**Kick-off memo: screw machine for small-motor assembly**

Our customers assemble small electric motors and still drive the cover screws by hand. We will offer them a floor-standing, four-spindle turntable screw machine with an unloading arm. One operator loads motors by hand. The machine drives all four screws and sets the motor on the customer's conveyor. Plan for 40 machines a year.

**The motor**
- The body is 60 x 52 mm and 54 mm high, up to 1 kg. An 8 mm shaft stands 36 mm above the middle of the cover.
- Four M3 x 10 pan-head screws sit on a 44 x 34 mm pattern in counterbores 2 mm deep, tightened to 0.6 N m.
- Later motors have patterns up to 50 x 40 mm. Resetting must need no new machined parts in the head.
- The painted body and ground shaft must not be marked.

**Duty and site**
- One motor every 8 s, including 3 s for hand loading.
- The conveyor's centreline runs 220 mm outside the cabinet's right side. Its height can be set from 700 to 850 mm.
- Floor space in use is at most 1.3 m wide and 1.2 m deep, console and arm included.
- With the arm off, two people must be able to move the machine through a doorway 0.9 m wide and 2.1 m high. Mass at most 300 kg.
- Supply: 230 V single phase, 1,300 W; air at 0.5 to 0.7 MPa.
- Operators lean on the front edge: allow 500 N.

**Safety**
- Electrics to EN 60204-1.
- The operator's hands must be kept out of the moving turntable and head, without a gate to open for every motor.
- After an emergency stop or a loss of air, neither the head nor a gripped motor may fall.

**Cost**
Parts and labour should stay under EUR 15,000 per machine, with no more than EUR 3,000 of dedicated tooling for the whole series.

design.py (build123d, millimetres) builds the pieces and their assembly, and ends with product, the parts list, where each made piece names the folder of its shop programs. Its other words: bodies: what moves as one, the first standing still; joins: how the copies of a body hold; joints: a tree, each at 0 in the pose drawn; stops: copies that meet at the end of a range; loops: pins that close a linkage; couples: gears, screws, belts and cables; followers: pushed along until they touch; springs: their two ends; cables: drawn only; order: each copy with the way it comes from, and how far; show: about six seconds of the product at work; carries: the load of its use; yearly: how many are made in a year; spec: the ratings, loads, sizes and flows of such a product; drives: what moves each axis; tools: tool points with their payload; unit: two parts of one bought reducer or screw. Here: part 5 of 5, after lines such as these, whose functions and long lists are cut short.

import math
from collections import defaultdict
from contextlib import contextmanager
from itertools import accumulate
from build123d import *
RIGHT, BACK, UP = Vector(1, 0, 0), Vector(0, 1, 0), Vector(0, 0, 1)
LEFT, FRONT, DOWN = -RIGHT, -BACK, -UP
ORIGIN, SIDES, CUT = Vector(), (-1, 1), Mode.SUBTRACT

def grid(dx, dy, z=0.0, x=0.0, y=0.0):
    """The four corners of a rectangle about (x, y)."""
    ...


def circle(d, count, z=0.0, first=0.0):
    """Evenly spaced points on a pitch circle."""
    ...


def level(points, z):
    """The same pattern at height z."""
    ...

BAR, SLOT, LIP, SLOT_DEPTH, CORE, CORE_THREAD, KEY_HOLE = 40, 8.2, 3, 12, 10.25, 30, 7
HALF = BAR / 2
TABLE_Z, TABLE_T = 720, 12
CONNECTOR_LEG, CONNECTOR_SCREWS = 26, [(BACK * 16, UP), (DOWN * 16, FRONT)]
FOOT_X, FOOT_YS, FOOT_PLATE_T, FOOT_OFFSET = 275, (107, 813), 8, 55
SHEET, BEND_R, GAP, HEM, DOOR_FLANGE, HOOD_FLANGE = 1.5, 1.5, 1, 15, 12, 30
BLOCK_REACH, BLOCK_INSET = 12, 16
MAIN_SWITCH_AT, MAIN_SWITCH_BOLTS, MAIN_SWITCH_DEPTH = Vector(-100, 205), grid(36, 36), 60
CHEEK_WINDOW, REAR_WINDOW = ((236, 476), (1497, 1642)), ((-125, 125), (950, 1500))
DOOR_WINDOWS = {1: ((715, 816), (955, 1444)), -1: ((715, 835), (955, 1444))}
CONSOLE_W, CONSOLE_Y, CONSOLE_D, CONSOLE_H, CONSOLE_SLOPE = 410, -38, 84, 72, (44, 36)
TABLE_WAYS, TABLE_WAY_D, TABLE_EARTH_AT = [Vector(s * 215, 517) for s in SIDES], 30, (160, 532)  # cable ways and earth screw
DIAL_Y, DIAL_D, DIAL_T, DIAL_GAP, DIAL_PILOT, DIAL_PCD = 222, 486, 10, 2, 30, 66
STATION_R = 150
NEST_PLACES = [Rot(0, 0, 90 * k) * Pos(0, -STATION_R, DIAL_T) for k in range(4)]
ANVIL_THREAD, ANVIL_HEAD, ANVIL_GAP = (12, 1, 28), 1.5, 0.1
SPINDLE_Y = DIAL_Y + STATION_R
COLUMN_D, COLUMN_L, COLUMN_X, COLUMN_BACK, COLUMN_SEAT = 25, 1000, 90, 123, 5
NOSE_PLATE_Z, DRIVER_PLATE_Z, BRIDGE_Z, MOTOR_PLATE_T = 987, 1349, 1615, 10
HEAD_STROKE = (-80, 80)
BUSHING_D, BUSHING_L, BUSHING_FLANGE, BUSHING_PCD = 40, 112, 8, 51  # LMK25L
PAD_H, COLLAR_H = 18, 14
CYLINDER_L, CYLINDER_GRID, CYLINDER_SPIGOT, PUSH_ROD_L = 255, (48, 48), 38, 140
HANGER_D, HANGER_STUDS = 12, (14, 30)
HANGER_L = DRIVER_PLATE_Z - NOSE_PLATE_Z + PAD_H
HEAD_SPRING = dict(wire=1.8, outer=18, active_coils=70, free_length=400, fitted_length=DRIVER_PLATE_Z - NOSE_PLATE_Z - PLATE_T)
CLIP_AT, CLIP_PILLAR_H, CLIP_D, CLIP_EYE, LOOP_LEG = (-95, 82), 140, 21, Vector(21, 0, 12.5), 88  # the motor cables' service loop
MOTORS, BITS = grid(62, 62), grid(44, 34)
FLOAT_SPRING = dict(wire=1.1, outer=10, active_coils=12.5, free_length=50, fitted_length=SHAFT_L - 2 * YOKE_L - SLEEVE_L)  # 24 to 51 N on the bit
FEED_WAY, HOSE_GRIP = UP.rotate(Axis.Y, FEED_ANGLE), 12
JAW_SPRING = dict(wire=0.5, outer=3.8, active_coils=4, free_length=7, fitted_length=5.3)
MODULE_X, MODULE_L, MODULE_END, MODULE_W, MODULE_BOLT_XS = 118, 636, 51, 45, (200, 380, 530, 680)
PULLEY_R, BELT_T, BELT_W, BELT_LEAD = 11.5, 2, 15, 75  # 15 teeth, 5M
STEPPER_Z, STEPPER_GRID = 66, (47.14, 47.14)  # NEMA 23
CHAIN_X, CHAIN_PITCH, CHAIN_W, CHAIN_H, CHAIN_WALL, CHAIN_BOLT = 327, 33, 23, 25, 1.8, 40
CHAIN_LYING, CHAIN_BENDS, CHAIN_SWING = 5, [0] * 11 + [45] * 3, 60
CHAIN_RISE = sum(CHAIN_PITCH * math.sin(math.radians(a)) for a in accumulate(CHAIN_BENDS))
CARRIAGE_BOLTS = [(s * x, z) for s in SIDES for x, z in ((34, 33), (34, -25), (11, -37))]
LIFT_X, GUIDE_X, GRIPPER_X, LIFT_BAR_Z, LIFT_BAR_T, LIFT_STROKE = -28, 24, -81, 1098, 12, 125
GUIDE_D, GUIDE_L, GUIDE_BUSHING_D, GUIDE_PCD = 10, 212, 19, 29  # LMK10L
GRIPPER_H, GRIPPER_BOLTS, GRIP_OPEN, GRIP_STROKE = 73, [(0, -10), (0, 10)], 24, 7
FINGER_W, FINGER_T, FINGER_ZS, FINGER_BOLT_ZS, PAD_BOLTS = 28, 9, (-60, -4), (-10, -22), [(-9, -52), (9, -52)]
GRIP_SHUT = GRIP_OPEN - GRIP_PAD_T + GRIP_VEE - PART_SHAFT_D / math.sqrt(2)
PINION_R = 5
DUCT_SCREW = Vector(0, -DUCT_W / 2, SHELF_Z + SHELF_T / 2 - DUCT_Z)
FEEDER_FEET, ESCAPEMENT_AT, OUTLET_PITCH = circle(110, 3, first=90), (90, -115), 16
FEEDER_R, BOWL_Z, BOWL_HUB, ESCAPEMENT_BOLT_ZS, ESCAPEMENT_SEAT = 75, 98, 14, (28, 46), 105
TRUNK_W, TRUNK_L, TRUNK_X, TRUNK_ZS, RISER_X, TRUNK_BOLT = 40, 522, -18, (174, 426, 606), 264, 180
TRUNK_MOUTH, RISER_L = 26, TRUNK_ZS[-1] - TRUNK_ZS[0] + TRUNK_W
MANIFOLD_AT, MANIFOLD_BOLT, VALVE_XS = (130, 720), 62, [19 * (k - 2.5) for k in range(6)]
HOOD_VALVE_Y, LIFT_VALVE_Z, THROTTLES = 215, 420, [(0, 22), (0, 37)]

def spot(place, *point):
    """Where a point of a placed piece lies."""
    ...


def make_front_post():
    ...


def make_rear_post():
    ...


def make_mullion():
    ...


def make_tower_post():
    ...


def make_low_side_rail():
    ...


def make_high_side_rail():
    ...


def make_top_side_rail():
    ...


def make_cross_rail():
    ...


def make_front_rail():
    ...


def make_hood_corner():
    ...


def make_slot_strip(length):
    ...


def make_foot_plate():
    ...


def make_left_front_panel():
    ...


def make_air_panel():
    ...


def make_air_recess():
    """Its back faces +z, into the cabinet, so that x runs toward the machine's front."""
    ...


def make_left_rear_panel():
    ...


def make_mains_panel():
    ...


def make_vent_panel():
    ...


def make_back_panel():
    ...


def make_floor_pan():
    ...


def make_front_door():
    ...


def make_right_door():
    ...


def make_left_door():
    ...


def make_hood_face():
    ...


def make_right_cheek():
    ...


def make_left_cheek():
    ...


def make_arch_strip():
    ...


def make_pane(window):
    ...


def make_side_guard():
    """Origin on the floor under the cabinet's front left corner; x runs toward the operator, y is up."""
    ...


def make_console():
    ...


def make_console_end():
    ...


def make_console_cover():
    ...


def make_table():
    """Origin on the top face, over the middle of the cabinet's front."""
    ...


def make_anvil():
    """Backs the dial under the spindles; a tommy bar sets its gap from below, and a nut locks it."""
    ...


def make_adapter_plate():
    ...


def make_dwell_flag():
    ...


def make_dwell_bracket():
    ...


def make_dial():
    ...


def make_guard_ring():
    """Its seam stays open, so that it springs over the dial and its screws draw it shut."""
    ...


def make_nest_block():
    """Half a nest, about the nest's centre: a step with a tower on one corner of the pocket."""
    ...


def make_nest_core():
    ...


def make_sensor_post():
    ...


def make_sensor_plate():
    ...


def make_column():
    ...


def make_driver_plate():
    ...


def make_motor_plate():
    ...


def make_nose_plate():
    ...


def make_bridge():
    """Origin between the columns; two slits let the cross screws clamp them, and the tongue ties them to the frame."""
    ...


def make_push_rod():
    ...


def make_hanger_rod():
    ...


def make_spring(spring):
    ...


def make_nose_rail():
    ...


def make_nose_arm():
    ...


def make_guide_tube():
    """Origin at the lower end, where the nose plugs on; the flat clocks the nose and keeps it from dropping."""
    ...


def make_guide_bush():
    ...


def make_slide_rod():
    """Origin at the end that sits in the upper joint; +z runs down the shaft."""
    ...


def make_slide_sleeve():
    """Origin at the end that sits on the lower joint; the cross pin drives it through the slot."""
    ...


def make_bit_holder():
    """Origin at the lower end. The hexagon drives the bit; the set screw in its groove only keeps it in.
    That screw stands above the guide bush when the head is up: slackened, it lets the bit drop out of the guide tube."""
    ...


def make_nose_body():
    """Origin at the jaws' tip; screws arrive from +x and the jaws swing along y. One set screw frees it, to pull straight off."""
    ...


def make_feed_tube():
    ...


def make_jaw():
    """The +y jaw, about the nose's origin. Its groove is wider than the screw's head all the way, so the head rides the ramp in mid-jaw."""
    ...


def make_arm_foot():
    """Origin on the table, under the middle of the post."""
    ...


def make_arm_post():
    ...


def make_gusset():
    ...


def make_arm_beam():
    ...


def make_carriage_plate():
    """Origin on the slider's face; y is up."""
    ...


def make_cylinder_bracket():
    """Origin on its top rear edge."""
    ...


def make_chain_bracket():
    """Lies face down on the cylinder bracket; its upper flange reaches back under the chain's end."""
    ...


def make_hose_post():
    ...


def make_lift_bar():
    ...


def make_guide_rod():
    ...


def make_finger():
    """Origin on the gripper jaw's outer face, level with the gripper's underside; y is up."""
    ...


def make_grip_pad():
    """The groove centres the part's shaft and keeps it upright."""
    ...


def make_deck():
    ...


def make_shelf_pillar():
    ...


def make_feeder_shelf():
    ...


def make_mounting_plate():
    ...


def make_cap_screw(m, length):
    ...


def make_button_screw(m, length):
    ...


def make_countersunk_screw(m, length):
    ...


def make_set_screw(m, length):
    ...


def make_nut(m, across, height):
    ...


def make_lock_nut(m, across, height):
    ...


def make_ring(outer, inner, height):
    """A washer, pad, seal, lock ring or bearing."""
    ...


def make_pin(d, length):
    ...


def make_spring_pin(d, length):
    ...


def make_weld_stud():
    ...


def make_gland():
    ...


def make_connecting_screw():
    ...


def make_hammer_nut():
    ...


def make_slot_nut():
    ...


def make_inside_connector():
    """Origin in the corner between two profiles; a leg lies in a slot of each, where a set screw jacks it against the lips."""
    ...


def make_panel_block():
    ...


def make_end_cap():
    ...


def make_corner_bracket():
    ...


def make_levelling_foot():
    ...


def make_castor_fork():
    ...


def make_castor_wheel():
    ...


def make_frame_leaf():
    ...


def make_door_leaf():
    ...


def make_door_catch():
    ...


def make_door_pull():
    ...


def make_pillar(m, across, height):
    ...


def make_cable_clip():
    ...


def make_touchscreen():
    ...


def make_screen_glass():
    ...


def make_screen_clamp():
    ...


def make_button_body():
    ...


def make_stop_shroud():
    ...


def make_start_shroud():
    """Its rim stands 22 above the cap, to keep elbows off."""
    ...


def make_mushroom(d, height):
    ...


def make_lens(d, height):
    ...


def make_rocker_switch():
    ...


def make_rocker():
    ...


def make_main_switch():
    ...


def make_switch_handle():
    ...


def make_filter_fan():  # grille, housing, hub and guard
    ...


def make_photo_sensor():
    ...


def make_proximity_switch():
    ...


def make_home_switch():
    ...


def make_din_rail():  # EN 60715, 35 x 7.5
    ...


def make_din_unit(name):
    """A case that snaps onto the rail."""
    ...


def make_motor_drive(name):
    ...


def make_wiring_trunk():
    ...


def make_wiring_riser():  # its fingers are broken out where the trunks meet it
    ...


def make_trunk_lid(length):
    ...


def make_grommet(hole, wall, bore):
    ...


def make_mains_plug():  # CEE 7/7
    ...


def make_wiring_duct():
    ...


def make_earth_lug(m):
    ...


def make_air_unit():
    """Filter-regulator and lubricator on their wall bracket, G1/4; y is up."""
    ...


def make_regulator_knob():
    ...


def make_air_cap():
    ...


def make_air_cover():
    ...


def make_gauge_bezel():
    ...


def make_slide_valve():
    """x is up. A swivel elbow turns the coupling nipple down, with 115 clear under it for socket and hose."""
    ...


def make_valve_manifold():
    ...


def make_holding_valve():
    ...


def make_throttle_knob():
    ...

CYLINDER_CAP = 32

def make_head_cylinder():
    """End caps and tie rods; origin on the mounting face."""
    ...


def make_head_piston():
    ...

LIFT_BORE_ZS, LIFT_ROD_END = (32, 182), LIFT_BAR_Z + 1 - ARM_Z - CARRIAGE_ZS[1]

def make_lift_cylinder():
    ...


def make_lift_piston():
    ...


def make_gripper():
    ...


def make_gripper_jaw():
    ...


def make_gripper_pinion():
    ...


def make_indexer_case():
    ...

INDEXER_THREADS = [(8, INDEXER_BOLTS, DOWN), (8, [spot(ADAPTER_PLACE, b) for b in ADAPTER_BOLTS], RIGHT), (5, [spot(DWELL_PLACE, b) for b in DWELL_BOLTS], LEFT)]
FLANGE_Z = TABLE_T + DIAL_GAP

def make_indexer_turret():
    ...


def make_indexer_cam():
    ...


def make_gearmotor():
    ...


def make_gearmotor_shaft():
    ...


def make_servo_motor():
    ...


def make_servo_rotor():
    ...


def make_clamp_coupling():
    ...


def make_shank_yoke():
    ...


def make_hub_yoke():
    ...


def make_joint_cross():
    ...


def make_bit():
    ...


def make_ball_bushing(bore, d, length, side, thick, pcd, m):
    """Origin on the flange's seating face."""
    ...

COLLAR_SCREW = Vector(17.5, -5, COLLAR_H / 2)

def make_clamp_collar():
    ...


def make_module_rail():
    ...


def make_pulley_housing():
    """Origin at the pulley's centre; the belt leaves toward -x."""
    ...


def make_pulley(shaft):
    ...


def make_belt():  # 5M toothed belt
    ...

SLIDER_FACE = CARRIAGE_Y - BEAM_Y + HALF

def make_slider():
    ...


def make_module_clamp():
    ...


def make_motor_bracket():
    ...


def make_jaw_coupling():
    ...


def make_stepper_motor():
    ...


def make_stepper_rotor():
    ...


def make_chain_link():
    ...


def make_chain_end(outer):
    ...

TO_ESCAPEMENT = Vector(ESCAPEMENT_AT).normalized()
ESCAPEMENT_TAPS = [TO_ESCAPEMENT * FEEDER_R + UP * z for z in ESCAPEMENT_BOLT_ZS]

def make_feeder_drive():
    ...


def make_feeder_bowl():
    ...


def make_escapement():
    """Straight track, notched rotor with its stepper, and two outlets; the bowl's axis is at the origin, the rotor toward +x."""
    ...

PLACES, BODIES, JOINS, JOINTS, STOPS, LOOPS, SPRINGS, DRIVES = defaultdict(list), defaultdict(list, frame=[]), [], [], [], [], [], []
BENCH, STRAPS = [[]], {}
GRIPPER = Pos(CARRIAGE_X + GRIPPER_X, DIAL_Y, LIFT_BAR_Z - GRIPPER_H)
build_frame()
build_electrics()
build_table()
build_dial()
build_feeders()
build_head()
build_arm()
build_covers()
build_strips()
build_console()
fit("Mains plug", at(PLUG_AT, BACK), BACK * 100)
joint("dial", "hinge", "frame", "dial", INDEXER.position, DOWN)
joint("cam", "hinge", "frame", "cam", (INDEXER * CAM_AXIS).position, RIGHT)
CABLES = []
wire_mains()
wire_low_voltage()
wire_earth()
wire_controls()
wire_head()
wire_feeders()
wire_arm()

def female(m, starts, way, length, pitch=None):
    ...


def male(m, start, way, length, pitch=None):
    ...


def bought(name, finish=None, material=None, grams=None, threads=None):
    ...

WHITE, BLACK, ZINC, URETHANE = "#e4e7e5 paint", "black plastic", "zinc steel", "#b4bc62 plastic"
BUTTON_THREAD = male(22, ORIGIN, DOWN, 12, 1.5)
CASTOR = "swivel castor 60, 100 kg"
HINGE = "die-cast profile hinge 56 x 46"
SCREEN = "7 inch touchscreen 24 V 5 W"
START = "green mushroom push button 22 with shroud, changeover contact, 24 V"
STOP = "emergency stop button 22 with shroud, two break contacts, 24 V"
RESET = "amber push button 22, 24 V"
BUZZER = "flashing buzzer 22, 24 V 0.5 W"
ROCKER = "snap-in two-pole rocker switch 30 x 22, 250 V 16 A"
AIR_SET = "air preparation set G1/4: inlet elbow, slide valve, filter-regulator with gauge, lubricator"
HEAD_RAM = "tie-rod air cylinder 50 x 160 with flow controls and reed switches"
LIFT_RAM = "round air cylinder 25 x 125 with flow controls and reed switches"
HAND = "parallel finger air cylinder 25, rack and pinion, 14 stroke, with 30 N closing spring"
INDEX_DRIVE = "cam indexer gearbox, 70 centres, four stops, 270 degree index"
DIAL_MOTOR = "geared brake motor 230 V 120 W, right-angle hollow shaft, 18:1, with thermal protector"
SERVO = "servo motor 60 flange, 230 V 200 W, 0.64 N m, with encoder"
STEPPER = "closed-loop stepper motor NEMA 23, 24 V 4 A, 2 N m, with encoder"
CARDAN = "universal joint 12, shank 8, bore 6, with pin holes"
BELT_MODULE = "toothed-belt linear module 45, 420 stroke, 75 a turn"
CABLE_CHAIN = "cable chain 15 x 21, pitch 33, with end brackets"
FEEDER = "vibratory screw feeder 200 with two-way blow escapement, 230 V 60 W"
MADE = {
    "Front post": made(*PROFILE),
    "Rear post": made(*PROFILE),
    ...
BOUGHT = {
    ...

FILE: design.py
    "Cap screw M10x25": bought("ISO4762 M10x25", "blackened steel"),
    "Cap screw M12x35": bought("ISO4762 M12x35", "blackened steel"),
    "Countersunk screw M5x16": bought("ISO10642 M5x16", "blackened steel"),
    "Countersunk screw M6x16": bought("ISO10642 M6x16", "blackened steel"),
    "Set screw M3x3": bought("ISO4026 M3x3"),
    "Set screw M4x4": bought("ISO4026 M4x4"),
    "Set screw M6x10": bought("ISO4026 M6x10"),
    "Nut M5": bought("ISO4032 M5"),
    "Nut M6": bought("ISO4032 M6"),
    "Nut M16": bought("ISO4032 M16"),
    "Thin nut M10": bought("ISO4035 M10x1.25"),
    "Thin nut M12": bought("ISO4035 M12x1"),
    "Thin nut M16": bought("ISO4035 M16x1.5"),
    "Lock nut M8": bought("ISO7040 M8"),
    "Washer M5": bought("ISO7089 M5"),
    "Washer M6": bought("ISO7089 M6"),
    "Washer M8": bought("ISO7089 M8"),
    "Spring pin 2x12": bought("slotted spring pin 2 x 12, ISO 8752", "steel", "spring steel", 0.2),
    "Spring pin 3x14": bought("slotted spring pin 3 x 14, ISO 8752", "steel", "spring steel", 0.5),
    "Dowel 2x18": bought("ISO2338 2x18"),
    "Dowel 3x22": bought("ISO2338 3x22"),
    "Dowel 4x16": bought("ISO2338 4x16"),
    "Dowel 5x16": bought("ISO2338 5x16"),
    "Dowel 6x20": bought("ISO2338 6x20"),
    "Window stud": bought("large-flange weld stud M5 x 12, flange 12", "steel", "mild steel S235", 2.5, male(5, UP * 1.5, UP, 10.5)),
    "Earth stud": bought("large-flange weld stud M5 x 12, flange 12", "steel", "mild steel S235", 2.5, male(5, UP * 1.5, UP, 10.5)),
    "Lock nut M5": bought("ISO7040 M5"),
    "Nose nut": bought("cylinder nose nut M22 x 1.5", ZINC, "steel", 17, female(22, [ORIGIN], UP, 6, 1.5)),
    "Table bush": bought("snap-in cable bush 30 x 12", "black rubber", "TPE", 3),
    "Hose sleeve": bought("urethane tube 10 x 7.5, 24 long", "clear plastic", "TPU", 1),
    "Gland": bought("GLAND M16", "white plastic"),
    "Grommet": bought("open grommet for a 20 hole", "black rubber", "rubber EPDM", 1),
    "Cable bush": bought("snap-in cable bush 13 x 40", "black rubber", "TPE", 2),
    "Mains plug": bought("earthed mains plug 230 V 16 A, moulded on its three-core cord", BLACK, "PVC", 50),
    "Gripper pinion": bought(HAND, "steel", "steel", 6),
    "Large washer M8": bought("large washer 8.4 x 24 x 2, DIN 9021", ZINC, "steel", 6),
    "Connecting screw": bought("profile connecting screw M12 x 25, slot 8", ZINC, "steel", 28, male(12, DOWN * 4, DOWN, 24)),
    "Reducing bush": bought("threaded reducing bush M12 / M8", ZINC, "steel", 5, male(12, ORIGIN, UP, 12) + female(8, [ORIGIN], UP, 12)),
    "Hammer nut": bought("hammer nut M6, slot 8", ZINC, "steel", 4, female(6, [DOWN * 0.5], DOWN, 7)),
    "Slot nut": bought("sliding T-nut M8, slot 8", ZINC, "steel", 12, female(8, [DOWN * LIP], DOWN, 6)),
    "Inside connector": bought("inside corner connector, slot 8", ZINC, "steel", 40, [t for start, way in CONNECTOR_SCREWS for t in female(6, [start + way * LIP], way, 6)]),
    "Panel block": bought("die-cast twist-lock panel clip block M5, slot 8, with earthing teeth", "zinc", "zinc", 35, female(5, [(HALF - SHEET, 0, BLOCK_REACH)], LEFT, 14)),
    "End cap": bought("profile end cap 40 x 80", BLACK, "PA6", 11),
    "Corner bracket": bought("die-cast corner bracket 40 x 40", "aluminium", "aluminium A380", 45),
    "Levelling foot": bought("levelling foot M16, 80 pad, 8 kN", BLACK, "steel", 300, male(16, UP * 44, UP, 76)),
    "Castor fork": bought(CASTOR, "black paint", "steel", 220),
    "Castor wheel": bought(CASTOR, BLACK, "PA6", 80),
    "Frame leaf": bought(HINGE, "zinc", "zinc", 48),
    "Door leaf": bought(HINGE, "zinc", "zinc", 42),
    "Door catch": bought("magnetic door catch, 40 N", BLACK, "PA6", 25),
    "Door pull": bought("snap-in recessed pull 106 x 42", "dark grey plastic", "ABS", 20),
    "Console pillar": bought("hexagon pillar M5 x 70, male and female", ZINC, "steel", 30, male(5, ORIGIN, DOWN, 10) + female(5, [UP * (CONSOLE_H - SHEET)], DOWN, 12)),
    "Cable pillar": bought("hexagon pillar M6 x 140, male and female", ZINC, "steel", 95, male(6, ORIGIN, DOWN, 10) + female(6, [UP * CLIP_PILLAR_H], DOWN, 12)),
    "Cable clip": bought("rubber-lined cable clamp 21, for M6", ZINC, "steel", 14),
    "Touchscreen": bought(SCREEN, BLACK, "ABS", 520, female(4, [(s * 85, 0, -36) for s in SIDES], UP, 10)),
    "Screen glass": bought(SCREEN, "#565e68 plastic", "glass", 60),
    "Screen clamp": bought("touchscreen mounting bracket", BLACK, "PA6-GF30", 25),
    "Start button": bought(START, "light grey plastic", "PA6", 55, BUTTON_THREAD),
    "Start mushroom": bought(START, "#1fae8a plastic", "PC", 8),
    "Stop button": bought(STOP, "#e6d22e plastic", "PA6", 60, BUTTON_THREAD),
    "Stop mushroom": bought(STOP, "#c8372d plastic", "PC", 10),
    "Reset button": bought(RESET, "chrome", "PA6", 35, BUTTON_THREAD),
    "Reset cap": bought(RESET, "#f0c060 plastic", "PC", 2),
    "Buzzer lamp": bought(BUZZER, BLACK, "PA6", 25, BUTTON_THREAD),
    "Buzzer lens": bought(BUZZER, "#961420 plastic", "PC", 4),
    "Lock ring": bought("lock ring M22 x 1.5", BLACK, "PA6", 2, female(22, [ORIGIN], UP, 5, 1.5)),
    "Rocker switch": bought(ROCKER, BLACK, "PA6", 10),
    "Rocker": bought(ROCKER, "#12a085 plastic", "PC", 5),
    "Main switch": bought("two-pole mains isolating switch 230 V 20 A, with terminal covers", BLACK, "PA6", 110, female(4, level(MAIN_SWITCH_BOLTS, -SHEET), DOWN, 9)),
    "Switch handle": bought("padlockable handle for a mains isolating switch, plate 64 x 64", "#c8372d plastic", "PA6", 30),
    "Filter fan": bought("snap-in filter fan 24 V 5 W, 55 m3/h, for a 125 x 125 cut-out", "light grey plastic", "ABS", 420),
    "Photo sensor": bought("photoelectric sensor 24 V, background suppression, 20 to 200 mm", BLACK, "ABS", 20),
    "Proximity switch": bought("inductive proximity switch M12 x 1, 24 V, 4 mm range", "nickel", "brass", 30, male(12, UP * 13, DOWN, 13, 1)),
    "Home switch": bought("flat inductive proximity switch 24 V, 5 mm range on all metals", BLACK, "ABS", 12),
    "DIN rail": bought("DIN rail 35 x 7.5", ZINC, "steel", 95),
    "PLC": bought("PLC 24 V 12 W, 28 inputs, 20 transistor outputs, 6 pulse axes", "light grey plastic", "PC V0", 600),
    "Safety relay": bought("two-channel emergency stop relay with monitored reset, 24 V 3 W", "light grey plastic", "PC V0", 200),
    "Two-hand relay": bought("two-hand control relay, ISO 13851 type IIIC, 24 V 2 W, contacts 230 V 6 A", "light grey plastic", "PC V0", 220),
    "Breaker": bought("two-pole circuit breaker C10, 230 V", "light grey plastic", "PC V0", 220),
    "Mains filter": bought("mains filter 230 V 10 A", "light grey plastic", "PC V0", 350),
    "Contactor": bought("contactor 12 A, coil 24 V 3 W", "light grey plastic", "PC V0", 350),
    "Motor relay": bought("solid-state motor relay with brake output, 230 V 5 A", "light grey plastic", "PC V0", 150),
    "Power supply": bought("power supply 230 V to 24 V 10 A", "light grey plastic", "PC V0", 1000),
    "Feeder controller": bought("feeder controller 230 V 1 A with escapement driver", "light grey plastic", "PC V0", 350),
    "Terminal block": bought("terminal blocks L, N and seven PE, 32 A", "light grey plastic", "PC V0", 130),
    "Distribution block": bought("bridged terminal blocks, three L and three N, 32 A", "light grey plastic", "PC V0", 70),
    "Fuse block": bought("five fuse terminals 24 V with 0 V return, fuses 5 x 20 of 2, 0.5, 1, 4 and 6.3 A", "light grey plastic", "PC V0", 110),
    "Servo drive": bought("servo drive 230 V 200 W, 5.7 A peak", "dark grey plastic", "aluminium A380", 850),
    "Stepper drive": bought("closed-loop stepper drive 24 V, 5 A peak", "black paint", "aluminium A380", 280),
    "Wiring duct": bought("slotted wiring duct 40 x 40 with cover and rivet nut", "#5d7f9b plastic", "PVC", 260, female(5, [DUCT_SCREW], BACK, 5)),
    "Earth lug": bought("ring terminal M5, earth", "tin", "copper", 1),
    "Earth lug M6": bought("ring terminal M6, earth", "tin", "copper", 1),
    "Air unit": bought(AIR_SET, "#8d8d80 paint", "aluminium A380", 620),
    "Regulator knob": bought(AIR_SET, BLACK, "PA6", 50),
    "Air cap": bought(AIR_SET, BLACK, "PA6", 4),
    "Air cover": bought(AIR_SET, "#1c4f9c plastic", "ABS", 5),
    "Pressure gauge": bought(AIR_SET, "white plastic", "PC", 15),
    "Gauge bezel": bought(AIR_SET, BLACK, "ABS", 1),
    "Slide valve": bought(AIR_SET, "#1a9be0 paint", "aluminium", 70),
    "Valve manifold": bought("manifold of five solenoid valves and a dump valve, 24 V 2.5 W, with silencers", "aluminium", "aluminium", 1100, female(5, [(s * MANIFOLD_BOLT, 0) for s in SIDES], UP, 12)),
    "Holding valve": bought("double pilot-operated check valve G1/8 with push-in fittings", "white paint", "aluminium", 90, female(5, [(x, -44, z) for x, z in THROTTLES], BACK, 10)),
    "Throttle knob": bought("throttle screw M5", BLACK, "brass", 6, male(5, ORIGIN, DOWN, 8)),
    "Head cylinder": bought(HEAD_RAM, "black paint", "aluminium A380", 750, female(6, grid(*CYLINDER_GRID), UP, 18)),
    "Head barrel": bought(HEAD_RAM, "aluminium", "aluminium", 210),
    "Head piston": bought(HEAD_RAM, "chrome", "steel", 780, male(16, UP * (DRIVER_PLATE_Z + PUSH_ROD_L - BRIDGE_Z), DOWN, 24, 1.5)),
    "Lift cylinder": bought(LIFT_RAM, "stainless steel", "stainless steel 304", 210, male(22, ORIGIN, DOWN, 18, 1.5)),
    "Lift piston": bought(LIFT_RAM, "chrome", "steel", 150, male(10, UP * LIFT_ROD_END, UP, 22, 1.25)),
    "Gripper": bought(HAND, "aluminium", "aluminium", 350, female(5, level(GRIPPER_BOLTS, GRIPPER_H), DOWN, 11)),
    "Gripper jaw": bought(HAND, "steel", "steel", 42, female(5, [(0, GRIP_OPEN, z) for z in FINGER_BOLT_ZS], FRONT, 10)),
    "Indexer case": bought(INDEX_DRIVE, "grey paint", "cast iron", 12500, [t for m, starts, way in INDEXER_THREADS for t in female(m, starts, way, 11.5)]),
    "Indexer turret": bought(INDEX_DRIVE, "steel", "steel", 3000, female(8, circle(DIAL_PCD, 6, FLANGE_Z), DOWN, 18)),
    "Indexer cam": bought(INDEX_DRIVE, "steel", "steel", 1700),
    "Turret seal": bought(INDEX_DRIVE, "black rubber", "rubber NBR", 35),
    "Turret bearing": bought(INDEX_DRIVE, "steel", "steel", 340),
    "Turret foot bearing": bought(INDEX_DRIVE, "steel", "steel", 170),
    "Cam bearing": bought(INDEX_DRIVE, "steel", "steel", 110),
    "Gearmotor": bought(DIAL_MOTOR, "light grey paint", "aluminium A380", 4600),
    "Gearmotor shaft": bought(DIAL_MOTOR, "steel", "steel", 700),
    "Servo motor": bought(SERVO, "black paint", "aluminium", 700),
    "Servo rotor": bought(SERVO, "steel", "steel", 300),
    "Clamp coupling": bought("rigid clamp coupling 30 x 40, bores 14 and 8, with its screws", "aluminium", "aluminium", 70),
    "Shank yoke": bought(CARDAN, "blackened steel", "steel", 17),
    "Hub yoke": bought(CARDAN, "blackened steel", "steel", 9),
    "Joint cross": bought(CARDAN, "blackened steel", "steel", 2),
    "Bit": bought("hardened screwdriver bit PH1 x 160, 4 mm hexagon shank with groove", "steel", "steel", 13),
    "Column bushing": bought("flanged linear ball bushing LMK25LUU", "steel", "steel", 540),
    "Guide bushing": bought("flanged linear ball bushing LMK10LUU", "steel", "steel", 80),
    "Clamp collar": bought("slit clamp collar 25", "aluminium", "aluminium", 42, female(5, [COLLAR_SCREW + BACK * 5.8], BACK, 13)),
    "Stop pad": bought("urethane bumper ring 48 x 25.5 x 18", URETHANE, "TPU", 28),
    "Hanger pad": bought("urethane bumper ring 30 x 12.5 x 18", URETHANE, "TPU", 13),
    "Module rail": bought(BELT_MODULE, "aluminium", "aluminium", 1050, female(5, [(x - MODULE_X, 0) for x in MODULE_BOLT_XS], FRONT, 8)),
    "Module rod": bought(BELT_MODULE, "chrome", "steel", 210),
    "Pulley housing": bought(BELT_MODULE, "#303034 paint", "aluminium", 150),
    "Pulley bearing": bought(BELT_MODULE, "steel", "steel", 4),
    "Drive pulley": bought(BELT_MODULE, "steel", "steel", 70),
    "Idler pulley": bought(BELT_MODULE, "steel", "steel", 60),
    "Belt": bought(BELT_MODULE, "black rubber", "rubber CR", 70),
    "Slider": bought(BELT_MODULE, "black paint", "aluminium", 380, female(5, [(u, SLIDER_FACE, v) for u, v in CARRIAGE_BOLTS], BACK, 10)),
    "Module clamp": bought(BELT_MODULE, "black paint", "aluminium", 16),
    "Motor bracket": bought(BELT_MODULE, "#303034 paint", "aluminium", 120, female(4, grid(*STEPPER_GRID, STEPPER_Z), DOWN, 7)),
    "Jaw coupling": bought("clamp jaw coupling 25 x 30, bores 8, with its screws", "aluminium", "aluminium", 35),
    "Stepper motor": bought(STEPPER, "black paint", "steel", 750),
    "Stepper rotor": bought(STEPPER, "steel", "steel", 220),
    "Chain link": bought(CABLE_CHAIN, BLACK, "PA6", 7),
    "Chain anchor": bought(CABLE_CHAIN, BLACK, "PA6", 9),
    "Chain end": bought(CABLE_CHAIN, BLACK, "PA6", 9),
    "Wiring trunk": bought("slotted wiring trunk 40 x 40, 522 long", "#5d7f9b plastic", "PVC", 88),
    "Wiring riser": bought("slotted wiring trunk 40 x 40, 472 long", "#5d7f9b plastic", "PVC", 75),
    "Trunk lid": bought("snap-on trunk lid 40, 522 long", "#5d7f9b plastic", "PVC", 39),
    "Riser lid": bought("snap-on trunk lid 40, 472 long", "#5d7f9b plastic", "PVC", 35),
    "Feeder drive": bought(FEEDER, "black paint", "cast iron", 7500,
                           female(6, FEEDER_FEET, UP, 12) + female(6, ESCAPEMENT_TAPS, -TO_ESCAPEMENT, 14) + female(8, [UP * BOWL_Z], DOWN, 16)),
    "Feeder bowl": bought(FEEDER, "aluminium", "aluminium", 750),
    "Escapement": bought(FEEDER, "blackened steel", "steel", 1200),
}
MADE["Foot plate"]["threads"] = female(16, [(0, -FOOT_OFFSET, -FOOT_PLATE_T / 2)], UP, FOOT_PLATE_T)
MADE["Lift bar"]["threads"] = female(10, [(LIFT_X, 0)], UP, LIFT_BAR_T, 1.25)
MADE["Anvil"]["threads"] = male(ANVIL_THREAD[0], ORIGIN, DOWN, ANVIL_THREAD[2], ANVIL_THREAD[1])
MADE["Table"]["threads"] = female(ANVIL_THREAD[0], [(0, SPINDLE_Y)], DOWN, TABLE_T, ANVIL_THREAD[1])
MADE["Shelf pillar"]["threads"] = male(6, ORIGIN, DOWN, 12)
MADE["Hanger rod"]["threads"] = male(8, ORIGIN, DOWN, HANGER_STUDS[0]) + male(8, UP * HANGER_L, UP, HANGER_STUDS[1])
MADE["Push rod"]["threads"] = female(8, [ORIGIN], UP, 20) + female(16, [UP * PUSH_ROD_L], DOWN, 28, 1.5)


def copies(name, piece):
    return [place * piece for place in PLACES[name]]


if __name__ == "__main__":
    assembly = Compound(children=[
        *copies("Front post", make_front_post()),  # Front post
        *copies("Rear post", make_rear_post()),  # Rear post
        *copies("Mullion", make_mullion()),  # Mullion
        *copies("Tower post", make_tower_post()),  # Tower post
        *copies("Low side rail", make_low_side_rail()),  # Low side rail
        *copies("High side rail", make_high_side_rail()),  # High side rail
        *copies("Top side rail", make_top_side_rail()),  # Top side rail
        *copies("Cross rail", make_cross_rail()),  # Cross rail
        *copies("Front rail", make_front_rail()),  # Front rail
        *copies("Hood corner", make_hood_corner()),  # Hood corner
        *copies("Sensor post", make_sensor_post()),  # Sensor post
        *copies("Arm post", make_arm_post()),  # Arm post
        *copies("Arm beam", make_arm_beam()),  # Arm beam
        *copies("Left front panel", make_left_front_panel()),  # Left front panel
        *copies("Air panel", make_air_panel()),  # Air panel
        *copies("Air recess", make_air_recess()),  # Air recess
        *copies("Left rear panel", make_left_rear_panel()),  # Left rear panel
        *copies("Mains panel", make_mains_panel()),  # Mains panel
        *copies("Vent panel", make_vent_panel()),  # Vent panel
        *copies("Back panel", make_back_panel()),  # Back panel
        *copies("Floor pan", make_floor_pan()),  # Floor pan
        *copies("Front door", make_front_door()),  # Front door
        *copies("Right door", make_right_door()),  # Right door
        *copies("Left door", make_left_door()),  # Left door
        *copies("Hood face", make_hood_face()),  # Hood face
        *copies("Right cheek", make_right_cheek()),  # Right cheek
        *copies("Left cheek", make_left_cheek()),  # Left cheek
        *copies("Arch strip", make_arch_strip()),  # Arch strip
        *copies("Console", make_console()),  # Console
        *copies("Console end", make_console_end()),  # Console end
        *copies("Console cover", make_console_cover()),  # Console cover
        *copies("Deck", make_deck()),  # Deck
        *copies("Cheek pane", make_pane(CHEEK_WINDOW)),  # Cheek pane
        *copies("Back pane", make_pane(REAR_WINDOW)),  # Back pane
        *copies("Right door pane", make_pane(DOOR_WINDOWS[1])),  # Right door pane
        *copies("Left door pane", make_pane(DOOR_WINDOWS[-1])),  # Left door pane
        *copies("Side guard", make_side_guard()),  # Side guard
        *copies("Foot plate", make_foot_plate()),  # Foot plate
        *copies("Adapter plate", make_adapter_plate()),  # Adapter plate
        *copies("Table", make_table()),  # Table
        *copies("Gusset", make_gusset()),  # Gusset
        *copies("Dial", make_dial()),  # Dial
        *copies("Guard ring", make_guard_ring()),  # Guard ring
        *copies("Nest block", make_nest_block()),  # Nest block
        *copies("Nest core", make_nest_core()),  # Nest core
        *copies("Sensor plate", make_sensor_plate()),  # Sensor plate
        *copies("Dwell bracket", make_dwell_bracket()),  # Dwell bracket
        *copies("Chain bracket", make_chain_bracket()),  # Chain bracket
        *copies("Feed tube", make_feed_tube()),  # Feed tube
        *copies("Guide tube", make_guide_tube()),  # Guide tube
        *copies("Column", make_column()),  # Column
        *copies("Guide rod", make_guide_rod()),  # Guide rod
        *copies("Driver plate", make_driver_plate()),  # Driver plate
        *copies("Motor plate", make_motor_plate()),  # Motor plate
        *copies("Nose plate", make_nose_plate()),  # Nose plate
        *copies("Bridge", make_bridge()),  # Bridge
        *copies("Nose rail", make_nose_rail()),  # Nose rail
        *copies("Nose arm", make_nose_arm()),  # Nose arm
        *copies("Arm foot", make_arm_foot()),  # Arm foot
        *copies("Carriage plate", make_carriage_plate()),  # Carriage plate
        *copies("Cylinder bracket", make_cylinder_bracket()),  # Cylinder bracket
        *copies("Lift bar", make_lift_bar()),  # Lift bar
        *copies("Finger", make_finger()),  # Finger
        *copies("Hose post", make_hose_post()),  # Hose post
        *copies("Feeder shelf", make_feeder_shelf()),  # Feeder shelf
        *copies("Anvil", make_anvil()),  # Anvil
        *copies("Dwell flag", make_dwell_flag()),  # Dwell flag
        *copies("Push rod", make_push_rod()),  # Push rod
        *copies("Hanger rod", make_hanger_rod()),  # Hanger rod
        *copies("Shelf pillar", make_shelf_pillar()),  # Shelf pillar
        *copies("Slide rod", make_slide_rod()),  # Slide rod
        *copies("Slide sleeve", make_slide_sleeve()),  # Slide sleeve
        *copies("Bit holder", make_bit_holder()),  # Bit holder
        *copies("Nose body", make_nose_body()),  # Nose body
        *copies("Jaw", make_jaw()),  # Jaw
        *copies("Guide bush", make_guide_bush()),  # Guide bush
        *copies("Head spring", make_spring(HEAD_SPRING)),  # Head spring
        *copies("Float spring", make_spring(FLOAT_SPRING)),  # Float spring
        *copies("Jaw spring", make_spring(JAW_SPRING)),  # Jaw spring
        *copies("Grip pad", make_grip_pad()),  # Grip pad
        *copies("Mounting plate", make_mounting_plate()),  # Mounting plate
        *copies("Slot strip 80", make_slot_strip(80)),  # Slot strip 80
        *copies("Slot strip 110", make_slot_strip(110)),  # Slot strip 110
        *copies("Slot strip 114", make_slot_strip(114)),  # Slot strip 114
        *copies("Slot strip 149", make_slot_strip(149)),  # Slot strip 149
        *copies("Slot strip 156", make_slot_strip(156)),  # Slot strip 156
        *copies("Slot strip 194", make_slot_strip(194)),  # Slot strip 194
        *copies("Slot strip 260", make_slot_strip(260)),  # Slot strip 260
        *copies("Slot strip 263", make_slot_strip(263)),  # Slot strip 263
        *copies("Slot strip 484", make_slot_strip(484)),  # Slot strip 484
        *copies("Slot strip 538", make_slot_strip(538)),  # Slot strip 538
        *copies("Slot strip 570", make_slot_strip(570)),  # Slot strip 570
        *copies("Slot strip 618", make_slot_strip(618)),  # Slot strip 618
        *copies("Slot strip 657", make_slot_strip(657)),  # Slot strip 657
        *copies("Slot strip 720", make_slot_strip(720)),  # Slot strip 720
        *copies("Slot strip 735", make_slot_strip(735)),  # Slot strip 735
        *copies("Slot strip 840", make_slot_strip(840)),  # Slot strip 840
        *copies("Slot strip 982", make_slot_strip(982)),  # Slot strip 982
        *copies("Slot strip 1640", make_slot_strip(1640)),  # Slot strip 1640
        *copies("Button screw M4x10", make_button_screw(4, 10)),  # Button screw M4x10
        *copies("Button screw M5x10", make_button_screw(5, 10)),  # Button screw M5x10
        *copies("Cap screw M3x14", make_cap_screw(3, 14)),  # Cap screw M3x14
        *copies("Cap screw M3x16", make_cap_screw(3, 16)),  # Cap screw M3x16
        *copies("Cap screw M4x6", make_cap_screw(4, 6)),  # Cap screw M4x6
        *copies("Cap screw M4x8", make_cap_screw(4, 8)),  # Cap screw M4x8
        *copies("Cap screw M4x10", make_cap_screw(4, 10)),  # Cap screw M4x10
        *copies("Cap screw M4x12", make_cap_screw(4, 12)),  # Cap screw M4x12
        *copies("Cap screw M4x16", make_cap_screw(4, 16)),  # Cap screw M4x16
        *copies("Cap screw M5x10", make_cap_screw(5, 10)),  # Cap screw M5x10
        *copies("Cap screw M5x12", make_cap_screw(5, 12)),  # Cap screw M5x12
        *copies("Cap screw M5x16", make_cap_screw(5, 16)),  # Cap screw M5x16
        *copies("Cap screw M5x20", make_cap_screw(5, 20)),  # Cap screw M5x20
        *copies("Cap screw M5x30", make_cap_screw(5, 30)),  # Cap screw M5x30
        *copies("Cap screw M5x40", make_cap_screw(5, 40)),  # Cap screw M5x40
        *copies("Cap screw M5x45", make_cap_screw(5, 45)),  # Cap screw M5x45
        *copies("Cap screw M6x10", make_cap_screw(6, 10)),  # Cap screw M6x10
        *copies("Cap screw M6x12", make_cap_screw(6, 12)),  # Cap screw M6x12
        *copies("Cap screw M6x20", make_cap_screw(6, 20)),  # Cap screw M6x20
        *copies("Cap screw M6x25", make_cap_screw(6, 25)),  # Cap screw M6x25
        *copies("Cap screw M6x30", make_cap_screw(6, 30)),  # Cap screw M6x30
        *copies("Cap screw M6x40", make_cap_screw(6, 40)),  # Cap screw M6x40
        *copies("Cap screw M6x80", make_cap_screw(6, 80)),  # Cap screw M6x80
        *copies("Cap screw M6x90", make_cap_screw(6, 90)),  # Cap screw M6x90
        *copies("Cap screw M8x14", make_cap_screw(8, 14)),  # Cap screw M8x14
        *copies("Cap screw M8x16", make_cap_screw(8, 16)),  # Cap screw M8x16
        *copies("Cap screw M8x18", make_cap_screw(8, 18)),  # Cap screw M8x18
        *copies("Cap screw M8x20", make_cap_screw(8, 20)),  # Cap screw M8x20
        *copies("Cap screw M8x25", make_cap_screw(8, 25)),  # Cap screw M8x25
        *copies("Cap screw M8x55", make_cap_screw(8, 55)),  # Cap screw M8x55
        *copies("Cap screw M10x25", make_cap_screw(10, 25)),  # Cap screw M10x25
        *copies("Cap screw M12x35", make_cap_screw(12, 35)),  # Cap screw M12x35
        *copies("Countersunk screw M5x16", make_countersunk_screw(5, 16)),  # Countersunk screw M5x16
        *copies("Countersunk screw M6x16", make_countersunk_screw(6, 16)),  # Countersunk screw M6x16
        *copies("Set screw M3x3", make_set_screw(3, 3)),  # Set screw M3x3
        *copies("Set screw M4x4", make_set_screw(4, 4)),  # Set screw M4x4
        *copies("Set screw M6x10", make_set_screw(6, 10)),  # Set screw M6x10
        *copies("Nut M5", make_nut(5, 8, 4.7)),  # Nut M5
        *copies("Nut M6", make_nut(6, 10, 5.2)),  # Nut M6
        *copies("Nut M16", make_nut(16, 24, 14.8)),  # Nut M16
        *copies("Thin nut M10", make_nut(10, 16, 5)),  # Thin nut M10
        *copies("Thin nut M12", make_nut(12, 18, 6)),  # Thin nut M12
        *copies("Thin nut M16", make_nut(16, 24, 8)),  # Thin nut M16
        *copies("Lock nut M8", make_lock_nut(8, 13, 6.8)),  # Lock nut M8
        *copies("Washer M5", make_ring(10, 5.3, 1)),  # Washer M5
        *copies("Washer M6", make_ring(12, 6.4, 1.6)),  # Washer M6
        *copies("Washer M8", make_ring(16, 8.4, 1.6)),  # Washer M8
        *copies("Spring pin 2x12", make_spring_pin(2, 12)),  # Spring pin 2x12
        *copies("Spring pin 3x14", make_spring_pin(3, 14)),  # Spring pin 3x14
        *copies("Dowel 2x18", make_pin(2, 18)),  # Dowel 2x18
        *copies("Dowel 3x22", make_pin(3, 22)),  # Dowel 3x22
        *copies("Dowel 4x16", make_pin(4, 16)),  # Dowel 4x16
        *copies("Dowel 5x16", make_pin(5, 16)),  # Dowel 5x16
        *copies("Dowel 6x20", make_pin(6, 20)),  # Dowel 6x20
        *copies("Window stud", make_weld_stud()),  # Window stud
        *copies("Earth stud", make_weld_stud()),  # Earth stud
        *copies("Lock nut M5", make_lock_nut(5, 8, 4.7)),  # Lock nut M5
        *copies("Nose nut", make_nut(22, 29, 6)),  # Nose nut
        *copies("Table bush", make_grommet(TABLE_WAY_D, TABLE_T, 27.4)),  # Table bush
        *copies("Hose sleeve", make_ring(10, 7.5, 2 * HOSE_GRIP)),  # Hose sleeve
        *copies("Gland", make_gland()),  # Gland
        *copies("Grommet", make_grommet(20, SHEET, 16)),  # Grommet
        *copies("Cable bush", make_grommet(13, BAR, 11.4)),  # Cable bush
        *copies("Mains plug", make_mains_plug()),  # Mains plug
        *copies("Gripper pinion", make_gripper_pinion()),  # Gripper pinion
        *copies("Large washer M8", make_ring(24, 8.4, 2)),  # Large washer M8
        *copies("Connecting screw", make_connecting_screw()),  # Connecting screw
        *copies("Reducing bush", make_ring(12, 8, 12)),  # Reducing bush
        *copies("Hammer nut", make_hammer_nut()),  # Hammer nut
        *copies("Slot nut", make_slot_nut()),  # Slot nut
        *copies("Inside connector", make_inside_connector()),  # Inside connector
        *copies("Panel block", make_panel_block()),  # Panel block
        *copies("End cap", make_end_cap()),  # End cap
        *copies("Corner bracket", make_corner_bracket()),  # Corner bracket
        *copies("Levelling foot", make_levelling_foot()),  # Levelling foot
        *copies("Castor fork", make_castor_fork()),  # Castor fork
        *copies("Castor wheel", make_castor_wheel()),  # Castor wheel
        *copies("Frame leaf", make_frame_leaf()),  # Frame leaf
        *copies("Door leaf", make_door_leaf()),  # Door leaf
        *copies("Door catch", make_door_catch()),  # Door catch
        *copies("Door pull", make_door_pull()),  # Door pull
        *copies("Console pillar", make_pillar(5, 8, CONSOLE_H - SHEET)),  # Console pillar
        *copies("Cable pillar", make_pillar(6, 10, CLIP_PILLAR_H)),  # Cable pillar
        *copies("Cable clip", make_cable_clip()),  # Cable clip
        *copies("Touchscreen", make_touchscreen()),  # Touchscreen
        *copies("Screen glass", make_screen_glass()),  # Screen glass
        *copies("Screen clamp", make_screen_clamp()),  # Screen clamp
        *copies("Start button", make_start_shroud()),  # Start button
        *copies("Start mushroom", make_mushroom(40, 12)),  # Start mushroom
        *copies("Stop button", make_stop_shroud()),  # Stop button
        *copies("Stop mushroom", make_mushroom(38, 22)),  # Stop mushroom
        *copies("Reset button", make_button_body()),  # Reset button
        *copies("Reset cap", make_lens(22, 3)),  # Reset cap
        *copies("Buzzer lamp", make_button_body()),  # Buzzer lamp
        *copies("Buzzer lens", make_lens(26, 9)),  # Buzzer lens
        *copies("Lock ring", make_ring(28, 22, 5)),  # Lock ring
        *copies("Rocker switch", make_rocker_switch()),  # Rocker switch
        *copies("Rocker", make_rocker()),  # Rocker
        *copies("Main switch", make_main_switch()),  # Main switch
        *copies("Switch handle", make_switch_handle()),  # Switch handle
        *copies("Filter fan", make_filter_fan()),  # Filter fan
        *copies("Photo sensor", make_photo_sensor()),  # Photo sensor
        *copies("Proximity switch", make_proximity_switch()),  # Proximity switch
        *copies("Home switch", make_home_switch()),  # Home switch
        *copies("DIN rail", make_din_rail()),  # DIN rail
        *copies("PLC", make_din_unit("PLC")),  # PLC
        *copies("Safety relay", make_din_unit("Safety relay")),  # Safety relay
        *copies("Two-hand relay", make_din_unit("Two-hand relay")),  # Two-hand relay
        *copies("Breaker", make_din_unit("Breaker")),  # Breaker
        *copies("Mains filter", make_din_unit("Mains filter")),  # Mains filter
        *copies("Contactor", make_din_unit("Contactor")),  # Contactor
        *copies("Motor relay", make_din_unit("Motor relay")),  # Motor relay
        *copies("Power supply", make_din_unit("Power supply")),  # Power supply
        *copies("Feeder controller", make_din_unit("Feeder controller")),  # Feeder controller
        *copies("Terminal block", make_din_unit("Terminal block")),  # Terminal block
        *copies("Distribution block", make_din_unit("Distribution block")),  # Distribution block
        *copies("Fuse block", make_din_unit("Fuse block")),  # Fuse block
        *copies("Servo drive", make_motor_drive("Servo drive")),  # Servo drive
        *copies("Stepper drive", make_motor_drive("Stepper drive")),  # Stepper drive
        *copies("Wiring duct", make_wiring_duct()),  # Wiring duct
        *copies("Earth lug", make_earth_lug(5)),  # Earth lug
        *copies("Earth lug M6", make_earth_lug(6)),  # Earth lug M6
        *copies("Air unit", make_air_unit()),  # Air unit
        *copies("Regulator knob", make_regulator_knob()),  # Regulator knob
        *copies("Air cap", make_air_cap()),  # Air cap
        *copies("Air cover", make_air_cover()),  # Air cover
        *copies("Pressure gauge", make_lens(26, 3)),  # Pressure gauge
        *copies("Gauge bezel", make_gauge_bezel()),  # Gauge bezel

        *copies("Slide valve", make_slide_valve()),  # Slide valve
        *copies("Valve manifold", make_valve_manifold()),  # Valve manifold
        *copies("Holding valve", make_holding_valve()),  # Holding valve
        *copies("Throttle knob", make_throttle_knob()),  # Throttle knob
        *copies("Head cylinder", make_head_cylinder()),  # Head cylinder
        *copies("Head barrel", make_ring(55, 50, CYLINDER_L - 2 * CYLINDER_CAP)),  # Head barrel
        *copies("Head piston", make_head_piston()),  # Head piston
        *copies("Lift cylinder", make_lift_cylinder()),  # Lift cylinder
        *copies("Lift piston", make_lift_piston()),  # Lift piston
        *copies("Gripper", make_gripper()),  # Gripper
        *copies("Gripper jaw", make_gripper_jaw()),  # Gripper jaw
        *copies("Indexer case", make_indexer_case()),  # Indexer case
        *copies("Indexer turret", make_indexer_turret()),  # Indexer turret
        *copies("Indexer cam", make_indexer_cam()),  # Indexer cam
        *copies("Turret seal", make_ring(100, 80, 10)),  # Turret seal
        *copies("Turret bearing", make_ring(75, 45, 20)),  # Turret bearing
        *copies("Turret foot bearing", make_ring(55, 30, 17)),  # Turret foot bearing
        *copies("Cam bearing", make_ring(47, 25, 15)),  # Cam bearing
        *copies("Gearmotor", make_gearmotor()),  # Gearmotor
        *copies("Gearmotor shaft", make_gearmotor_shaft()),  # Gearmotor shaft
        *copies("Servo motor", make_servo_motor()),  # Servo motor
        *copies("Servo rotor", make_servo_rotor()),  # Servo rotor
        *copies("Clamp coupling", make_clamp_coupling()),  # Clamp coupling
        *copies("Shank yoke", make_shank_yoke()),  # Shank yoke
        *copies("Hub yoke", make_hub_yoke()),  # Hub yoke
        *copies("Joint cross", make_joint_cross()),  # Joint cross
        *copies("Bit", make_bit()),  # Bit
        *copies("Column bushing", make_ball_bushing(COLUMN_D, BUSHING_D, BUSHING_L, 50, BUSHING_FLANGE, BUSHING_PCD, 5)),  # Column bushing
        *copies("Guide bushing", make_ball_bushing(GUIDE_D, GUIDE_BUSHING_D, 55, 30, 6, GUIDE_PCD, 4)),  # Guide bushing
        *copies("Clamp collar", make_clamp_collar()),  # Clamp collar
        *copies("Stop pad", make_ring(48, COLUMN_D + 0.5, PAD_H)),  # Stop pad
        *copies("Hanger pad", make_ring(30, HANGER_D + 0.5, PAD_H)),  # Hanger pad
        *copies("Module rail", make_module_rail()),  # Module rail
        *copies("Module rod", make_pin(8, MODULE_L - 2 * MODULE_END)),  # Module rod
        *copies("Pulley housing", make_pulley_housing()),  # Pulley housing
        *copies("Pulley bearing", make_ring(16, 8, 5)),  # Pulley bearing
        *copies("Drive pulley", make_pulley(40)),  # Drive pulley
        *copies("Idler pulley", make_pulley(14.5)),  # Idler pulley
        *copies("Belt", make_belt()),  # Belt
        *copies("Slider", make_slider()),  # Slider
        *copies("Module clamp", make_module_clamp()),  # Module clamp
        *copies("Motor bracket", make_motor_bracket()),  # Motor bracket
        *copies("Jaw coupling", make_jaw_coupling()),  # Jaw coupling
        *copies("Stepper motor", make_stepper_motor()),  # Stepper motor
        *copies("Stepper rotor", make_stepper_rotor()),  # Stepper rotor
        *copies("Chain link", make_chain_link()),  # Chain link
        *copies("Chain anchor", make_chain_end(False)),  # Chain anchor
        *copies("Chain end", make_chain_end(True)),  # Chain end
        *copies("Wiring trunk", make_wiring_trunk()),  # Wiring trunk
        *copies("Wiring riser", make_wiring_riser()),  # Wiring riser
        *copies("Trunk lid", make_trunk_lid(TRUNK_L)),  # Trunk lid
        *copies("Riser lid", make_trunk_lid(RISER_L)),  # Riser lid
        *copies("Feeder drive", make_feeder_drive()),  # Feeder drive
        *copies("Feeder bowl", make_feeder_bowl()),  # Feeder bowl
        *copies("Escapement", make_escapement()),  # Escapement
    ])


def chain_pose(travel):
    """The links' angles: four lie on an arc between the two straight runs."""
    passed, rest = divmod(-travel, 2 * CHAIN_PITCH)
    chord, bend = Vector(CHAIN_PITCH - rest, CHAIN_RISE), 0
    for _ in range(12):
        bend = math.acos(chord.length / (4 * CHAIN_PITCH * math.cos(bend / 2)))
    arc = [chord.get_angle(RIGHT) + math.degrees(bend) * (k - 1.5) for k in range(4)]
    slopes = ([0] * len(CHAIN_BENDS) + arc + [180] * int(passed))[-len(CHAIN_BENDS):]
    return {f"chain link {k + 1}": round(slopes[k] - slopes[k - 1] - CHAIN_BENDS[k], 3) for k in range(CHAIN_LYING, len(CHAIN_BENDS))}


def traversing(start, end, steps=24):
    stations = [start + (end - start) * (k + 1) / steps for k in range(steps)]
    return [{"move": {"traverse": x, **chain_pose(x)}, "seconds": 1 / steps, "steady": True} for x in stations]


def all_spindles(name, value):
    return {f"{name} {k + 1}": value for k in range(len(BITS))}


PICK = STATION_R - GRIPPER.position.X

product = {
    "name": "Four-spindle turntable screw machine with unloading arm",
    "yearly": 40,
    "pieces": {**{name: {"folder": name.lower().replace(" ", "_"), **words} for name, words in MADE.items()}, **BOUGHT},
    "bodies": BODIES,
    "joins": JOINS,
    "joints": sorted(JOINTS, key=lambda j: {"frame": 0, "carriage": 1}.get(j["on"], 2)),
    "stops": STOPS + [{"joint": "nose", "at": 0, "between": ["Column bushing-1", "Stop pad-1"]}],
    "loops": LOOPS,
    "springs": SPRINGS,
    "followers": [{"joint": "nose", "between": ["Nose plate-1", "Hanger pad-1"], "toward": -1}],
    "couples": [
        # One turn of the cam is one station; the ratio is the mean over index and dwell
        {"follows": "cam", "drive": "dial", "ratio": len(NEST_PLACES), "between": ["Indexer cam-1", "Indexer turret-1"], "unit": True},
        {"follows": "pulley", "drive": "traverse", "ratio": 360 / BELT_LEAD, "between": ["Drive pulley-1", "Slider-1"], "belt": "Belt-1"},
        {"follows": "idler", "drive": "pulley", "between": ["Idler pulley-1", "Drive pulley-1"], "belt": "Belt-1"},
        {"follows": "pinion", "drive": "front finger", "ratio": -math.degrees(1 / PINION_R), "between": ["Gripper pinion-1", "Gripper jaw-2"], "unit": True},
        {"follows": "rear finger", "drive": "pinion", "ratio": -math.radians(PINION_R), "between": ["Gripper jaw-1", "Gripper pinion-1"], "unit": True},
    ],
    # Cylinders: rated on the rod side at 0.5 MPa, peak at 0.7 MPa; the gripper's spring adds 30 N to both. The dial needs 7.6 N m to index four parts in 0.6 s.
    "drives": DRIVES + [
        {"joint": "dial", "by": ["Gearmotor-1", "Gearmotor shaft-1"], "rated": 15, "peak": 25, "speed": 150, "brake": True},
        {"joint": "head", "by": ["Head cylinder-1", "Head piston-1"], "rated": 820, "peak": 1150, "speed": 200},
        {"joint": "traverse", "by": ["Stepper motor-1", "Stepper rotor-1"], "rated": 90, "peak": 160, "speed": 500},
        {"joint": "lift", "by": ["Lift cylinder-1", "Lift piston-1"], "rated": 205, "peak": 285, "speed": 250},
        {"joint": "front finger", "by": ["Gripper-1", "Gripper jaw-2"], "rated": 90, "peak": 115, "speed": 50},
    ],
    "tools": [{"on": "Gripper-1", "at": spot(GRIPPER, UP * PAD_BOLTS[0][1]), "payload_kg": 1}],
    # Supply rails. Every terminal is finger-safe (IP20) and the trunks have lids, as EN 60204-1 6.2.2 c asks behind a door without a key.
    #   230 V, 10 A: cord, gland, terminal block, lockable main switch, breaker, mains filter
    #   earth: terminal block to mounting plate, table, shelf, frame, filter, power supply, feeder controllers, each servo drive and the dial motor;
    #     on to the motor plate by a wire, to the spindle motors and feeders in their cables, to the doors and the main switch's panel by straps, to the other panels by their zinc blocks
    #   230 V drives, 6 A: filter, two contactors in series, distribution block, then servo drives and feeder controllers
    #   230 V dial, 1 A: second contactor, two-hand relay, motor relay
    #   24 V controls, 4 A: filter, 10 A power supply, fuse, rocker switch, then three bridged fuses; no mains reaches the console
    #     2 A: PLC with screen, valves and fan; 0.5 A: sensors, reed switches and buzzer; 1 A: both safety relays with their buttons and coils
    #   24 V stepper, 5 A: power supply, 6.3 A fuse, third pole of both contactors, stepper drive
    # Loads and inputs
    #   spindle motors 1 to 4 (5.7 A peak) and their encoders: servo drives 1 to 4, a black 6 and a grey 5 flexing cable each, up the duct and round the service loop
    #   dial motor and its spring-applied brake: motor relay, black 6; dwell switch: PLC, black 4
    #   traverse stepper (4 A) and its encoder: stepper drive, black 6 and 5 behind the beam; home switch: PLC, black 4
    #   feeders and escapements: feeder controllers, black 5; valve coils: PLC, black 6; part sensor and fan: PLC, black 4
    #   reed switches: PLC, grey 3, up the duct to the head cylinder and through the chain to the lift cylinder
    #   touchscreen (grey 5) and buzzer (brown and blue): PLC, up the duct
    #   stop button (grey 4) and reset (brown and blue): safety relay, which holds the contactors and the air dump valve from a reset to the next stop
    #   start buttons (three wires each): the two channels of the two-hand relay, which starts the PLC's cycle and passes only the dial motor's live and the head valve's signal;
    #     letting go of either brakes the dial and sends the head up, while drives, feeders and air stay on
    # Air at 0.5 MPa: air set, manifold, then head, lift, gripper and the two escapements
    #   head and lift each have a holding valve, where each line opens the other's check: with the air dumped, both stay where they are
    #   the gripper's valve is bistable and fed ahead of the dump valve, so a stop drops no part; if the supply fails, its spring holds the part
    "cables": CABLES,
    "order": BENCH[0],
    "show": [
        {"move": {"head": HEAD_STROKE[1], **all_spindles("float", 0)}, "seconds": 0.5},
        {"move": {"dial": 90}, "seconds": 0.8},
        *traversing(0, PICK),
        {"move": {"head": HEAD_STROKE[0], "lift": -LIFT_STROKE, **all_spindles("spindle", 1800)}, "seconds": 1},
        {"move": {"front finger": GRIP_SHUT}, "seconds": 0.2},
        {"move": {"head": 0, "lift": 0}, "seconds": 0.7},
        *traversing(PICK, 0),
        {"move": {"lift": -LIFT_STROKE}, "seconds": 0.6},
        {"move": {"front finger": 0}, "seconds": 0.2},
        {"move": {"lift": 0}, "seconds": 0.6},
    ],
    "carries": [{"on": [f"Nest block-{2 * k + 1}", f"Nest block-{2 * k + 2}"], "newtons": load} for k, load in enumerate((10, 10, 320, 10))],
    "spec": {"grams": 250000, "volts": 230, "watts": 1300},
}
